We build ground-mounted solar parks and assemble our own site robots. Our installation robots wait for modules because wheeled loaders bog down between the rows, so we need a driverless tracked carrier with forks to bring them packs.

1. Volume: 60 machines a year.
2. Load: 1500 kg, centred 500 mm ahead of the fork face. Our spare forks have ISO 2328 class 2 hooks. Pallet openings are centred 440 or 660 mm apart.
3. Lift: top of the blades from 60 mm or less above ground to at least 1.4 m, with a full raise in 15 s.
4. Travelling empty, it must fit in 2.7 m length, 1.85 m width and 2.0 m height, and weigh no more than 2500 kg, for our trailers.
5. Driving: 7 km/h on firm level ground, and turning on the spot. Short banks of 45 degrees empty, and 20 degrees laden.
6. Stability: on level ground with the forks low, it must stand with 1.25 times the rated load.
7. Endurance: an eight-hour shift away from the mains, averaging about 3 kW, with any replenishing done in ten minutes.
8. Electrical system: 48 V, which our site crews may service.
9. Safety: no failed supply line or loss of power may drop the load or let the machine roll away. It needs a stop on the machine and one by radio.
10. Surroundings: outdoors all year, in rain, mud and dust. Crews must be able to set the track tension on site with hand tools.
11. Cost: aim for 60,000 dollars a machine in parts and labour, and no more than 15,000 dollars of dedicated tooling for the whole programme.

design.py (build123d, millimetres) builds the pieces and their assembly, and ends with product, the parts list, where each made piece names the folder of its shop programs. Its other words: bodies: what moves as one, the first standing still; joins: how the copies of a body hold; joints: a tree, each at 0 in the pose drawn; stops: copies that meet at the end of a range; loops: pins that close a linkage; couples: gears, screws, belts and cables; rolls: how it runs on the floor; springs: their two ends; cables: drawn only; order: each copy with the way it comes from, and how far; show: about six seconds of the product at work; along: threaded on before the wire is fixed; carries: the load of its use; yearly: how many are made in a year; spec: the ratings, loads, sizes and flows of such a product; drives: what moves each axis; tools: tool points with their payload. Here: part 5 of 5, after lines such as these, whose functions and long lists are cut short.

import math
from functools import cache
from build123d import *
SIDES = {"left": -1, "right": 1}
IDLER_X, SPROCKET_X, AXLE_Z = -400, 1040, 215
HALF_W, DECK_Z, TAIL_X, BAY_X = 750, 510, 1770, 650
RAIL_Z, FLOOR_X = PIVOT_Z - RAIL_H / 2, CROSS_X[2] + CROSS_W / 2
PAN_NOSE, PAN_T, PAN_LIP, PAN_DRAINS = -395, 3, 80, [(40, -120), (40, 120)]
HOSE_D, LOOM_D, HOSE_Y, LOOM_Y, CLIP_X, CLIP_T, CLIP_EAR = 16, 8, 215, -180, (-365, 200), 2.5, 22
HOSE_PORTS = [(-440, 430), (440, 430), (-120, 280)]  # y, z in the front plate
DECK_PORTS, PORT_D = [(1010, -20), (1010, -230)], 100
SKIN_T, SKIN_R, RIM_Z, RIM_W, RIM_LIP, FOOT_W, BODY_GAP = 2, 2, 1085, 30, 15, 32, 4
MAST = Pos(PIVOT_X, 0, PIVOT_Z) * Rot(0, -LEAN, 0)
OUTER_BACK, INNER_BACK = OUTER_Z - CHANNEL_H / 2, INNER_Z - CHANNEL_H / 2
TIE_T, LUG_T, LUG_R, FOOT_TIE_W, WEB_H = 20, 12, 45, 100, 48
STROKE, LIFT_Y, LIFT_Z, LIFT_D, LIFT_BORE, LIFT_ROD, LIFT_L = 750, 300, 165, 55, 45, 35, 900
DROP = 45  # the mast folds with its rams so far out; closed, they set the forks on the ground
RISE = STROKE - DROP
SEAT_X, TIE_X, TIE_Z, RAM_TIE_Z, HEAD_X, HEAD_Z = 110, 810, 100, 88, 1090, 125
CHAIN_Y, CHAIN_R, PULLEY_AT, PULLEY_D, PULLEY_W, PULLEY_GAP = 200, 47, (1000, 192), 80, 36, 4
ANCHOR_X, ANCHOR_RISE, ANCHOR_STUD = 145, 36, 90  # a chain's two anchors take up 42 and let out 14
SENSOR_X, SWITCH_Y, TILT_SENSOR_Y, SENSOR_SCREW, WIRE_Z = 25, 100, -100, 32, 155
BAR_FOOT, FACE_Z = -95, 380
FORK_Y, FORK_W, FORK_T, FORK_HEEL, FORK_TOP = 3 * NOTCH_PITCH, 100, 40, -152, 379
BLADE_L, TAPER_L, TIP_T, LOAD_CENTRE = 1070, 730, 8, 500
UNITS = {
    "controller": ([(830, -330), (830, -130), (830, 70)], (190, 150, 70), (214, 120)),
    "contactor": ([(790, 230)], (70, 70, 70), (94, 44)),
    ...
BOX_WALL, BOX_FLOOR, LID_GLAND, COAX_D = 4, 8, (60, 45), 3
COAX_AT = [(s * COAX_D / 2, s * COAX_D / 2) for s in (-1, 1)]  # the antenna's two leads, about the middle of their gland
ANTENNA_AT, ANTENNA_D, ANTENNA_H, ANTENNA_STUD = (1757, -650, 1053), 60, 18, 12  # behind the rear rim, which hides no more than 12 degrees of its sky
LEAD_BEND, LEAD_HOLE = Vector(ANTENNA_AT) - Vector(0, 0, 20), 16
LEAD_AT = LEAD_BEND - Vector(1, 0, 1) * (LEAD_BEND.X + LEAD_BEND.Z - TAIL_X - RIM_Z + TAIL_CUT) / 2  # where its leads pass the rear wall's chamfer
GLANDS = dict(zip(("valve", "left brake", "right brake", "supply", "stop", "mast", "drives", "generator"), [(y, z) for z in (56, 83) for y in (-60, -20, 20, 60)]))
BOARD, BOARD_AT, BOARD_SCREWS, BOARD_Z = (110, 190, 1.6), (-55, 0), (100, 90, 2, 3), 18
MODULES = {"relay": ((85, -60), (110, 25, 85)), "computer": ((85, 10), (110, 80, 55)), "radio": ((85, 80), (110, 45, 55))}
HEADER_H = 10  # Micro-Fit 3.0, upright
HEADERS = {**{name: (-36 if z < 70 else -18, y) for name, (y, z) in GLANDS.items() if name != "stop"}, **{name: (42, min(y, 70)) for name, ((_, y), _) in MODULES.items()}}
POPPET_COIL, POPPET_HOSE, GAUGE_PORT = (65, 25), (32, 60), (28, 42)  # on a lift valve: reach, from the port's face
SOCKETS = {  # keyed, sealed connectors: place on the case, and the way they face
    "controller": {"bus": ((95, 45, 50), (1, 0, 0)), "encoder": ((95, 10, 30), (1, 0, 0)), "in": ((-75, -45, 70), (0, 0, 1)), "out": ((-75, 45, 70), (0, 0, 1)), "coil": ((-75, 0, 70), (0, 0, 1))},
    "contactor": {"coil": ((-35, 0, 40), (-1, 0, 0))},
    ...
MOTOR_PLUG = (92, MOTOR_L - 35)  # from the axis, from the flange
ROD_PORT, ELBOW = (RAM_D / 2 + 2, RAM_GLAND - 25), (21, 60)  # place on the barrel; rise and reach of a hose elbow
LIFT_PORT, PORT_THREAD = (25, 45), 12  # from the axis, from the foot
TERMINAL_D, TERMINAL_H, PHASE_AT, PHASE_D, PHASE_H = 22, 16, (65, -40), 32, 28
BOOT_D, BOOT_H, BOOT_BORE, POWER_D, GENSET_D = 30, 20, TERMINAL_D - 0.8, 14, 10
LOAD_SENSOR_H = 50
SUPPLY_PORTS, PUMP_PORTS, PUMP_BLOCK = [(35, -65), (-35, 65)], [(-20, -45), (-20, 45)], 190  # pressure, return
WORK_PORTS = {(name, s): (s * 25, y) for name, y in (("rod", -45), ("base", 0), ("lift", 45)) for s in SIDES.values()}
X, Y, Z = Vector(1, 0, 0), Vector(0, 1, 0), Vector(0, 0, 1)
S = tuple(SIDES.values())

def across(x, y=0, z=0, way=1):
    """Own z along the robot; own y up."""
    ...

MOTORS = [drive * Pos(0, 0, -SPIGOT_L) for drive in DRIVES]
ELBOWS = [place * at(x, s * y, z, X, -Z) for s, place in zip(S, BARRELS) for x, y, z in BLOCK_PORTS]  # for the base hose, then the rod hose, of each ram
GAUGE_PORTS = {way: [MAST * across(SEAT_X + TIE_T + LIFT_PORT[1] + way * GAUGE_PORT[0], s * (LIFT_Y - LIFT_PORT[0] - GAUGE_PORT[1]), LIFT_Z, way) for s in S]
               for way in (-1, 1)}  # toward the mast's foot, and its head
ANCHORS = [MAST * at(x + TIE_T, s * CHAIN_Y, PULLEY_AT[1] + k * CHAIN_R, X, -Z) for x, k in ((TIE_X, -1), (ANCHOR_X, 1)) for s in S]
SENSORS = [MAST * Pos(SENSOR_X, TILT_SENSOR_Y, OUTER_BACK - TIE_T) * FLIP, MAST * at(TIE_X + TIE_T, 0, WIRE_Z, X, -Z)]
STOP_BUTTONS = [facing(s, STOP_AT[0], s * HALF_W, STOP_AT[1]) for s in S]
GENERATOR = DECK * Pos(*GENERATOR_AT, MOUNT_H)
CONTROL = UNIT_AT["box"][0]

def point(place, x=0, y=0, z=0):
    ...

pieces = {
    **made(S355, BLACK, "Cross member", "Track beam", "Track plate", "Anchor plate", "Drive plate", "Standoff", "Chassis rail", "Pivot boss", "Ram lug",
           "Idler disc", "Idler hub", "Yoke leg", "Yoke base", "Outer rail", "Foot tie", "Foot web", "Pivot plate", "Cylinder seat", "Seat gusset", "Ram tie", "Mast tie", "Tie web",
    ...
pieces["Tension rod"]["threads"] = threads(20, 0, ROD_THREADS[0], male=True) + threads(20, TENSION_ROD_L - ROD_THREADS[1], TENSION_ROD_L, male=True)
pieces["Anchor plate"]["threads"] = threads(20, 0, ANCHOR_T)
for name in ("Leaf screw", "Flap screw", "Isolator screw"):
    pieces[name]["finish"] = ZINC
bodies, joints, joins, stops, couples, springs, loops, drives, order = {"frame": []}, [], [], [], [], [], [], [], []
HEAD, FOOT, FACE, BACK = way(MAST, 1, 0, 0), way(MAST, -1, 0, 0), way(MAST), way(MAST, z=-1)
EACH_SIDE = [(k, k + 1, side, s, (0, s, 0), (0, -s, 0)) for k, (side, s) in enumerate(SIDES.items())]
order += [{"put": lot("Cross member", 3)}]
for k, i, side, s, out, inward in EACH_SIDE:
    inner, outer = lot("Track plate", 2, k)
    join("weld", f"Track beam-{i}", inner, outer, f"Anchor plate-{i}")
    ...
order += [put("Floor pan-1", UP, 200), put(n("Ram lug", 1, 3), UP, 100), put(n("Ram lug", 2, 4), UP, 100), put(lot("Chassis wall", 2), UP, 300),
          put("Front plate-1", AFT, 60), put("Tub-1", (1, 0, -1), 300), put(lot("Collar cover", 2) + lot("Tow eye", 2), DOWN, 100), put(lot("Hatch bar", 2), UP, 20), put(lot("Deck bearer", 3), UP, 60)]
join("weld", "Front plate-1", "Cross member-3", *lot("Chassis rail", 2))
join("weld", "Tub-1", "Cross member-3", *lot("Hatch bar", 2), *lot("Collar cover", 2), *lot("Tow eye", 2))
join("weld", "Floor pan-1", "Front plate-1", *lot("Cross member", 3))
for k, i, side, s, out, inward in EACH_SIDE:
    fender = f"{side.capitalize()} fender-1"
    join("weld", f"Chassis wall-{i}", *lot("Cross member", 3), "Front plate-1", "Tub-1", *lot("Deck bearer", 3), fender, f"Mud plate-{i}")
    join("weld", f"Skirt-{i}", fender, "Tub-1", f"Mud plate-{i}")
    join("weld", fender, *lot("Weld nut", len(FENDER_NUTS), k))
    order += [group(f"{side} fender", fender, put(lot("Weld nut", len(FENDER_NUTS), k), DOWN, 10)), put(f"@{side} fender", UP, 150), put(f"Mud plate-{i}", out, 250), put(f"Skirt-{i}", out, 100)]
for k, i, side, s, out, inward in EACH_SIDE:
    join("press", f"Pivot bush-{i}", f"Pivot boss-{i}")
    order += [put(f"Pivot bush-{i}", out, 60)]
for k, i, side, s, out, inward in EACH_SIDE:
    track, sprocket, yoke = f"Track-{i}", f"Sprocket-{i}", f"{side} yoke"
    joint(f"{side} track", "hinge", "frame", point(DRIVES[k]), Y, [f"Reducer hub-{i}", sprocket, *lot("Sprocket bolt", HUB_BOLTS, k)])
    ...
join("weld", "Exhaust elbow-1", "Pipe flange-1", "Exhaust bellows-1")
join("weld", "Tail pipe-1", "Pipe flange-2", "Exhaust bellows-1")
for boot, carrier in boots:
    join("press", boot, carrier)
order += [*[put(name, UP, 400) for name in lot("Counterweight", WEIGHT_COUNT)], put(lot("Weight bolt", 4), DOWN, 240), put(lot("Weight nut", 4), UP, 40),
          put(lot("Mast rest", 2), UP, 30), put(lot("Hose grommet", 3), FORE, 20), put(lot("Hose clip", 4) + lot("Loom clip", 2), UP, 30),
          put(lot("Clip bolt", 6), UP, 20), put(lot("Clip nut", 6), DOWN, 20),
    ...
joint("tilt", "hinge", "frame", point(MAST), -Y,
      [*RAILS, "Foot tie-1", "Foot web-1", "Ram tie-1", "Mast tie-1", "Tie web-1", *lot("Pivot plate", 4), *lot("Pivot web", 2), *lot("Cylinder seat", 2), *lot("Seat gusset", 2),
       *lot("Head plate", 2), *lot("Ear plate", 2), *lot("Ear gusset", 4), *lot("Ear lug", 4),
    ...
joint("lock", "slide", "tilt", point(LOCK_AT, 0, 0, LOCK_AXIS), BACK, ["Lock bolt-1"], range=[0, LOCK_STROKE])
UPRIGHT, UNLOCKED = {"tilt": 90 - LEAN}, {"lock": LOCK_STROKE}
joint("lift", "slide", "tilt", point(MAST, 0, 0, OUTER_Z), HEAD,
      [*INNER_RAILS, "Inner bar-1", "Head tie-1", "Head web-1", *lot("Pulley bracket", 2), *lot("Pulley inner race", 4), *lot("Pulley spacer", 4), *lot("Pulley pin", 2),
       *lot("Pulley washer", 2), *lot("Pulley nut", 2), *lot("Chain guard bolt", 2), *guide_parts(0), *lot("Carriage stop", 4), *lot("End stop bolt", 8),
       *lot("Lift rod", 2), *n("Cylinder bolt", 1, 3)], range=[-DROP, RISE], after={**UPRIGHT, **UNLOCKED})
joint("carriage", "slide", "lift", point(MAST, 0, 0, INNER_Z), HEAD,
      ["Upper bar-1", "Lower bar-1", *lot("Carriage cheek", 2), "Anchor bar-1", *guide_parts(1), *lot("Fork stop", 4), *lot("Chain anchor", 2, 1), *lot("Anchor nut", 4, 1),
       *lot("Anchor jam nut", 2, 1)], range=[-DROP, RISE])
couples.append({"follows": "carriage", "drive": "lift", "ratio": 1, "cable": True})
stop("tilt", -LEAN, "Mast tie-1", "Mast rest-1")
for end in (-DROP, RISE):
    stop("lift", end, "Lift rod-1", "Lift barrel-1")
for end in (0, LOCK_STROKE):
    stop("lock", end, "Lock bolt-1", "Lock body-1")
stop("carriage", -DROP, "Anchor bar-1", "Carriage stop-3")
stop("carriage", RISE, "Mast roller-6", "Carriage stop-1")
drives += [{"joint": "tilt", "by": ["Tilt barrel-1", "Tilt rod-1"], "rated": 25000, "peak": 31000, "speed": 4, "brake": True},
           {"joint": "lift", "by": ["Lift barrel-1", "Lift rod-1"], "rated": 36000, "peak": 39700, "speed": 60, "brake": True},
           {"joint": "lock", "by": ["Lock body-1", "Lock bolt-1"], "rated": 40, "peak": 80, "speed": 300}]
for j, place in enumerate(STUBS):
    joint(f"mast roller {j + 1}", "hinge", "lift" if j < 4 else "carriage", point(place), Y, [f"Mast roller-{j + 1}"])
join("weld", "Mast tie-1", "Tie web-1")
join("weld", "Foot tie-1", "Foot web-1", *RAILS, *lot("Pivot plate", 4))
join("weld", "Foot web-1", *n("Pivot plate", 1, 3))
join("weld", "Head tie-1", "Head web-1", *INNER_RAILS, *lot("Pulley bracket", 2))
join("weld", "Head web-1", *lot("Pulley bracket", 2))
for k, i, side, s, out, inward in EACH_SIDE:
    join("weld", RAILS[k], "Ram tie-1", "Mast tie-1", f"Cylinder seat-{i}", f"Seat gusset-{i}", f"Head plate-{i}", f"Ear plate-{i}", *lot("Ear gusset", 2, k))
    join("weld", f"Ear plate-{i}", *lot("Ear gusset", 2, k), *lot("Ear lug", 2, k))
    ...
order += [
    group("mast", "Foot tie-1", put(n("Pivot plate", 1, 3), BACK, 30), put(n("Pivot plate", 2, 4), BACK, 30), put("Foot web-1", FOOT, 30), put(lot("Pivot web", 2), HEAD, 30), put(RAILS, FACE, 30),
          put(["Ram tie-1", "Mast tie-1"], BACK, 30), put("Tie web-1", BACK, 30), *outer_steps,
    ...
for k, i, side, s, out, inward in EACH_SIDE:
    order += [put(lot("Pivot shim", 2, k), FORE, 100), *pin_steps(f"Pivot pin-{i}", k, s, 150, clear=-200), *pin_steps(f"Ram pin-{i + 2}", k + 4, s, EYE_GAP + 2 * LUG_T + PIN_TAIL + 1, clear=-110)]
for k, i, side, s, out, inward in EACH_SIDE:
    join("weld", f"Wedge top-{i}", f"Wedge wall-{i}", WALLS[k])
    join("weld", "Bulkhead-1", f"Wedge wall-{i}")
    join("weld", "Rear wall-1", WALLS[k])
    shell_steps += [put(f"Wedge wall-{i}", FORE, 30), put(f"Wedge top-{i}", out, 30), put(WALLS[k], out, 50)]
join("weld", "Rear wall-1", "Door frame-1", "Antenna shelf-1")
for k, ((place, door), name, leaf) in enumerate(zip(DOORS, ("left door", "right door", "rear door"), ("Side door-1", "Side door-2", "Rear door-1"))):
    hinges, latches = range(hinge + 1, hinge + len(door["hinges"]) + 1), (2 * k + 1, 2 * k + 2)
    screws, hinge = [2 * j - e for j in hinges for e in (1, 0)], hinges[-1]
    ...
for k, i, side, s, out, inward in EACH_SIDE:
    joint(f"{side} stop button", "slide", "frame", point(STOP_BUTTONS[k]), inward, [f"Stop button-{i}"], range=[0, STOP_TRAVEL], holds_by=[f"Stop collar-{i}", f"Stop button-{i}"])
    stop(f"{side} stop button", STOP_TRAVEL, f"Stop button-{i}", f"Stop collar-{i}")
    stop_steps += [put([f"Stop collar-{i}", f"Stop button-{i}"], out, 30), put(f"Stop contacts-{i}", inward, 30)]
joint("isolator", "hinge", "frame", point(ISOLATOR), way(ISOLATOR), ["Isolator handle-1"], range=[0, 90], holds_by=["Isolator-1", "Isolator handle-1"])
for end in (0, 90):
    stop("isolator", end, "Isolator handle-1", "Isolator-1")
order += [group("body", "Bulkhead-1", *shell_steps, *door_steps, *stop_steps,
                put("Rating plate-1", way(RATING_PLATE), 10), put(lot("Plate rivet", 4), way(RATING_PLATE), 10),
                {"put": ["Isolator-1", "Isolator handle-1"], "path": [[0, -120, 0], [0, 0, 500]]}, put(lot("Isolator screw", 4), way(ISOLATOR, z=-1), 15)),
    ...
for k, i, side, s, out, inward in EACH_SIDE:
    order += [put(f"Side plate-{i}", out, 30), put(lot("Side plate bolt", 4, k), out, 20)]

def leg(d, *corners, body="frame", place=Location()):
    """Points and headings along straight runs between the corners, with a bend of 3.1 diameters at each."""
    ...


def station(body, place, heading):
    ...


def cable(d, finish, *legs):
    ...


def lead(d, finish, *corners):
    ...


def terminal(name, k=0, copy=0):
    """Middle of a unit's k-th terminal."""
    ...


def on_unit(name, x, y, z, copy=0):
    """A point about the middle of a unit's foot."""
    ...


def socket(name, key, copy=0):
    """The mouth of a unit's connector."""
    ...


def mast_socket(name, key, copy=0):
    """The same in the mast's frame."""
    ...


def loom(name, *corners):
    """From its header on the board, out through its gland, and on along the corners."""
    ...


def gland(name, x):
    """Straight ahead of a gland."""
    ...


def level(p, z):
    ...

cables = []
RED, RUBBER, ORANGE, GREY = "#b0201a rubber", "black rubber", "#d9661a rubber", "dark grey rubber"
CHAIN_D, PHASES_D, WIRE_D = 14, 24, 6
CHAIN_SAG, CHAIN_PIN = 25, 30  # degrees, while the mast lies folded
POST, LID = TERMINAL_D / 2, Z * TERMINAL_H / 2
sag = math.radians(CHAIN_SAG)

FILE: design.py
for k, i, side, s, out, inward in EACH_SIDE:
    wrap = [station("lift", MAST * Pos(PULLEY_AT[0], s * CHAIN_Y, PULLEY_AT[1]) * Rot(0, -a, 0) * Pos(0, 0, -CHAIN_R), (1, 0, 0)) for a in (*range(0, 181, 45), 180 + CHAIN_SAG)]
    cable(CHAIN_D, "blackened steel", station("tilt", ANCHORS[k] * Pos(0, 0, ANCHOR_RISE + CHAIN_PIN), (0, 0, 1)), *wrap,
          station("carriage", ANCHORS[k + 2] * Pos(0, 0, ANCHOR_RISE + CHAIN_PIN), (-math.sin(sag), 0, -math.cos(sag))))

    # Hoses drop from the valve bank into the tub and leave it by the front plate.
    port = {name: on_unit("valve", *WORK_PORTS[name, s], -TERMINAL_H) for name in ("rod", "base", "lift")}
    for name, y, z, cross_z, elbow in (("base", 420, 420, 405, ELBOWS[2 * k]), ("rod", 452, 440, 380, ELBOWS[2 * k + 1])):
        tub = [level(port[name], z)] if s < 0 else [level(port[name], cross_z), (port[name].X, y, cross_z)]
        cable(HOSE_D, RUBBER, leg(HOSE_D, port[name], *tub, (BAY_X + 120, s * y, z), (BAY_X - 90, s * y, z)),
              leg(HOSE_D, (ELBOW[1] + 20, 0, ELBOW[0]), (ELBOW[1], 0, ELBOW[0]), body=f"{side} ram", place=elbow))
    y, z, floor = HOSE_PORTS[2][0] + s * 20, HOSE_PORTS[2][1] - 5, RAIL_Z + PAN_T + CLIP_T + HOSE_D / 2
    tub = [level(port["lift"], 440), (780, port["lift"].Y, 440)] if s < 0 else [level(port["lift"], 435), (port["lift"].X, y, 435)]
    run, foot = s * HOSE_Y, SEAT_X + TIE_T + LIFT_PORT[1]
    cable(HOSE_D, RUBBER, leg(HOSE_D, port["lift"], *tub, (780, y, z), (BAY_X - 70, y, z), (300, run, floor), (PAN_NOSE, run, floor)),
          leg(HOSE_D, (-15, run, 5), (-15, run, 60), (foot, run, 60), (foot, run, LIFT_Z - POPPET_HOSE[0]), body="tilt", place=MAST))

    # Phases, encoder and brake of the track motor.
    phase, hole = on_unit("controller", *PHASE_AT, UNITS["controller"][1][2] + PHASE_H / 2, i), Vector(DECK_PORTS[1 - k])
    drop, plug = level(hole + Vector(-15, s * 15), phase.Z), Vector(point(MOTORS[k], -MOTOR_PLUG[0], 0, -MOTOR_PLUG[1]))
    lead(PHASES_D, ORANGE, phase + (drop - phase).normalized() * PHASE_D / 2, drop, level(drop, 440), plug + Vector(-100, 0, 145), plug - X * 100, plug)
    start, drop, end = socket("controller", "encoder", i), hole + (Vector(-25, 25) if s < 0 else Vector(10, 32)), socket("encoder", "signal", k)
    lead(WIRE_D, GREY, start, (drop.X, start.Y, start.Z), level(drop, start.Z), level(drop, AXLE_Z), end - Y * s * 45, end)
    ahead, drop, end = gland(f"{side} brake", 1115), hole + Vector(25, -s * 15), socket("brake", "coil", k)
    lead(LOOM_D, GREY, *loom(f"{side} brake", ahead, level(drop, ahead.Z), level(drop, 330), level(end + X * 40, 330), end + X * 40, end))

for (x, y), (u, v), z in zip(PUMP_PORTS, SUPPLY_PORTS, (780, 800)):
    start, end = on_unit("pump", x, y, PUMP_BLOCK + TERMINAL_H), on_unit("valve", u, v, UNITS["valve"][1][2] + TERMINAL_H)
    lead(HOSE_D, RUBBER, start, level(start, z), level(end, z), end)
start, end = on_unit("controller", *PHASE_AT, UNITS["controller"][1][2] + PHASE_H), on_unit("pump", -170, 0, 192)
lead(PHASES_D, ORANGE, start, level(start, end.Z), end)

# 48 V: both packs and the generator meet on the right pack's plus terminal, next to the isolator. From the main fuse the plus side runs straight to the last controller, the minus side beside it.
plus, minus = ([terminal("controller", k, copy) for copy in range(3)] for k in (0, 1))
for a, b in ((terminal("fuse"), terminal("contactor", 1)), (terminal("contactor"), plus[2]), (plus[2], plus[1]), (plus[1], plus[0])):
    lead(POWER_D, RED, a - Y * POST, b + Y * POST)
for a, b in ((minus[2], minus[1]), (minus[1], minus[0])):
    lead(POWER_D, RUBBER, a - Y * POST, b + Y * POST)
inlet, switched, fuse = terminal("isolator", 1), terminal("isolator"), terminal("fuse", 1)
left, right, low = terminal("battery"), terminal("battery", copy=1), DECK_Z + POWER_D / 2 + 1
lead(POWER_D, RED, left + Y * POST, (left.X, -460, left.Z), (left.X, -460, low), (695, -460, low), (695, 470, low), (right.X, 470, low), (right.X, 470, right.Z), right - Y * POST)
lead(POWER_D, RED, right + Y * POST, (right.X, inlet.Y, inlet.Z), inlet - X * POST)
lead(POWER_D, RED, switched - X * POST, (980, switched.Y, switched.Z), (870, switched.Y, right.Z), (fuse.X, switched.Y, right.Z), (fuse.X, 480, right.Z), (fuse.X, 480, fuse.Z), fuse + Y * POST)
for k, s, end in ((0, -1, minus[0]), (1, 1, minus[2])):
    start = terminal("battery", 1, k)
    lead(POWER_D, RUBBER, start - Y * s * POST, (start.X, s * 430, start.Z), (end.X, s * 430, end.Z), end + Y * s * POST)
outlet, fused, onward = Vector(point(GENERATOR, -50, -210, 150)), terminal("branch", 0, 1), terminal("branch", 1, 1)
lead(GENSET_D, RED, outlet + Vector(-20, 0, -30), outlet + Vector(-20, -45, -30), outlet + Vector(-220, -45, -30), level(fused, outlet.Z - 30), fused + LID)
lead(GENSET_D, RED, onward + LID, level(onward, right.Z + 55), right + Z * 55, right + LID)
lead(GENSET_D, RUBBER, outlet - Z * 70, (outlet.X, minus[2].Y, outlet.Z - 70), (980, minus[2].Y, outlet.Z - 70), minus[2] + Vector(80, 0, 60), minus[2] + Z * 60, minus[2] + LID)
over, source, end = minus[2].Z + 40, terminal("fuse"), terminal("branch")
lead(WIRE_D, RED, source + Y * POST, source + Y * 45, level(source + Y * 45, over), level(end, over), end + LID)
for finish, source, end in ((RED, terminal("branch", 1), terminal("converter")), (RUBBER, minus[1], terminal("converter", 1))):
    lead(WIRE_D, finish, source + LID, level(source, over), level(end, over), end + LID)

# 24 V and signals.
for name, x, end, approach in (("supply", 1140, socket("converter", "out"), -Y), ("valve", 1140, socket("valve", "coils"), Y), ("drives", 1080, socket("controller", "bus", 1), X)):
    lead(LOOM_D, GREY, *loom(name, gland(name, x), end + approach * 50, end))
ahead, end = gland("generator", 1175), socket("generator", "control")
lead(LOOM_D, GREY, *loom("generator", ahead, level(ahead, end.Z), end - Y * 55, end))
over = DECK_Z + 160
for start, end in ((socket("controller", "out"), socket("controller", "in", 1)), (socket("controller", "out", 1), socket("controller", "in", 2))):
    lead(LOOM_D, GREY, start, level(start, over), level(end, over), end)
for start, end, approach in ((socket("controller", "in"), socket("battery", "out"), Y), (socket("controller", "out", 2), socket("battery", "in", 1), -Y)):
    ahead = end + approach * 55
    lead(LOOM_D, GREY, start, level(start, over), (start.X, ahead.Y, over), level(ahead, over), ahead, end)
start, end = socket("controller", "coil", 2), socket("contactor", "coil")
lead(LOOM_D, GREY, start, level(start, over), level(end - X * 50, over), end - X * 50, end)
(contacts, far), ahead = [Vector(point(place, z=-SKIN_T - 50)) for place in STOP_BUTTONS], gland("stop", 1180)
lead(LOOM_D, "#d8c020 rubber", point(CONTROL, MODULES["relay"][0][0] - MODULES["relay"][1][0] / 2, *GLANDS["stop"]), ahead, (ahead.X, contacts.Y + 55, ahead.Z), contacts + Y * 55, contacts)
start, end, front = contacts + Z * 12, far + Z * 12, BAY_X + 20  # the link between the stop buttons is tied to the bulkhead's grid
lead(LOOM_D, "#d8c020 rubber", start, start + Y * 55, (front, start.Y + 55, start.Z), (front, end.Y - 55, end.Z), end - Y * 55, end)
for name, ((x, _), size) in MODULES.items():
    u, v = BOARD_AT[0] + HEADERS[name][0], HEADERS[name][1]
    cable(WIRE_D, GREY, leg(WIRE_D, (u, v, BOARD_Z + BOARD[2] + HEADER_H), (u, v, 52), (x - size[0] / 2, v, 52), place=CONTROL))
(x, y), top = MODULES["radio"][0], BOX_FLOOR + MODULES["radio"][1][2]
relay = MODULES["relay"][0][1] + MODULES["relay"][1][1] / 2
cable(WIRE_D, "#d8c020 rubber", leg(WIRE_D, (x + 35, y, top), (x + 35, y, top + 22), (x + 35, relay, top + 22), place=CONTROL))
inside, port = LEAD_AT - (X + Z) * 25, Vector(point(CONTROL, *LID_GLAND, top + 17))
for offset, name in zip(COAX_AT, ("computer", "radio")):  # the antenna's leads are tied down behind the rear door's frame and along the deck
    end = Vector(point(CONTROL, LID_GLAND[0], MODULES[name][0][1], top))
    corners = (Vector(ANTENNA_AT), LEAD_BEND, inside, (1725, -700, inside.Z), (1725, -700, DECK_Z + 10), (1705, -600, DECK_Z + 10), (1705, port.Y, DECK_Z + 10),
               (1705, port.Y, over), level(port, over), port, level(end, port.Z), end)
    lead(COAX_D, RUBBER, *[Vector(c) + Vector(offset) for c in corners])

# The mast's loom ends in the junction box, whose sockets face the mast's back and foot.
ahead, drop, (y, z), run, floor = gland("mast", 1080), Vector(DECK_PORTS[1]) + Y * 30, HOSE_PORTS[2], LOOM_Y, RAIL_Z + PAN_T + CLIP_T + LOOM_D / 2
box, behind, under = {key: mast_socket("junction", key) for key in SOCKETS["junction"]}, 60, RAM_TIE_Z - 12
cable(LOOM_D, GREY, leg(LOOM_D, *loom("mast", ahead, level(drop, ahead.Z), level(drop, z + 25), (780, y, z + 25), (BAY_X - 90, y, z + 25), (450, run, z), (300, run, floor), (PAN_NOSE, run, floor))),
      leg(LOOM_D, (-15, run, 5), (-15, run, behind), (110, run, behind), level(box["loom"], behind), box["loom"], body="tilt", place=MAST))
coils, lock = [mast_socket("poppet", "coil", k) for k in (0, 1)], mast_socket("lock", "coil")
gauges = [(box[f"{side} load"], (MAST.inverse() * place * Pos(0, 0, LOAD_SENSOR_H)).position) for side, place in zip(SIDES, GAUGE_PORTS[-1])]
for corners in (*[[plug, (gauge.X - 28, plug.Y, plug.Z), gauge - X * 28, gauge] for plug, gauge in gauges],
                *[[box[side], level(box[side], behind), level(coil, behind), coil] for side, coil in zip(SIDES, coils)],
                [box["lock"], box["lock"] - X * 70, lock - X * 50, lock],
                [box["tilt"], (SENSOR_X + 22, TILT_SENSOR_Y, box["tilt"].Z)],
                [box["switch"], box["switch"] - X * 105, (SENSOR_X, SWITCH_Y, box["switch"].Z), (SENSOR_X, SWITCH_Y, INNER_BACK - 57)],
                [box["encoder"], level(box["encoder"], behind), (270, -200, under), (330, -LIFT_Y, 132), (TIE_X - 140, -LIFT_Y, 132), (TIE_X - 90, -250, under),
                 (TIE_X + 50, 0, under), (TIE_X + 50, 0, WIRE_Z - 22)]):  # this one is tied to the lift cylinder
    cable(WIRE_D, GREY, leg(WIRE_D, *corners, body="tilt", place=MAST))
cable(1, "stainless steel", station("tilt", SENSORS[1] * Pos(0, 0, 60), (0, 0, 1)), station("lift", MAST * across(HEAD_X, 0, WIRE_Z), (0, 0, 1)))  # the lift encoder's draw wire

product = {
    "name": "Tracked module transport robot with folding fork mast",
    "yearly": 60,
    "pieces": pieces, "bodies": bodies, "joins": joins, "joints": joints, "stops": stops, "loops": loops, "couples": couples, "springs": springs,
    "drives": drives, "cables": cables, "order": order,
    "rolls": {"along": [-1, 0, 0], "wheels": [["left track", "Sprocket-1"], ["right track", "Sprocket-2"]]},
    "tools": [{"on": "Upper bar-1", "at": point(MAST, FORK_HEEL + FORK_T, 0, FACE_Z + FORK_T + LOAD_CENTRE), "payload_kg": 1500}],
    "carries": [{"on": ["Fork-1", "Fork-2"], "newtons": 14700}],
    "show": [{"move": UPRIGHT, "seconds": 1.3}, {"move": UNLOCKED, "seconds": 0.2}, {"move": {"lift": -DROP}, "seconds": 0.4}, {"move": {"roll": 600}, "seconds": 0.9},
             {"move": {"lift": RISE}, "seconds": 1.3}, {"move": {"roll": 0}, "seconds": 0.9}, {"move": {"lift": 0}, "seconds": 1}, {"move": {"lock": 0}, "seconds": 0.2},
             {"move": {"tilt": 0}, "seconds": 1.3}],
    "spec": {"grams": 2000000, "volts": 48, "size": [2440, 1640, 1735],
             "loads": [{"on": f"Fork-{k + 1}", "newtons": 7350, "way": FOOT, "at": point(MAST, FORK_HEEL + FORK_T, s * FORK_Y, FACE_Z + FORK_T + LOAD_CENTRE)} for k, s in enumerate(S)]},
}
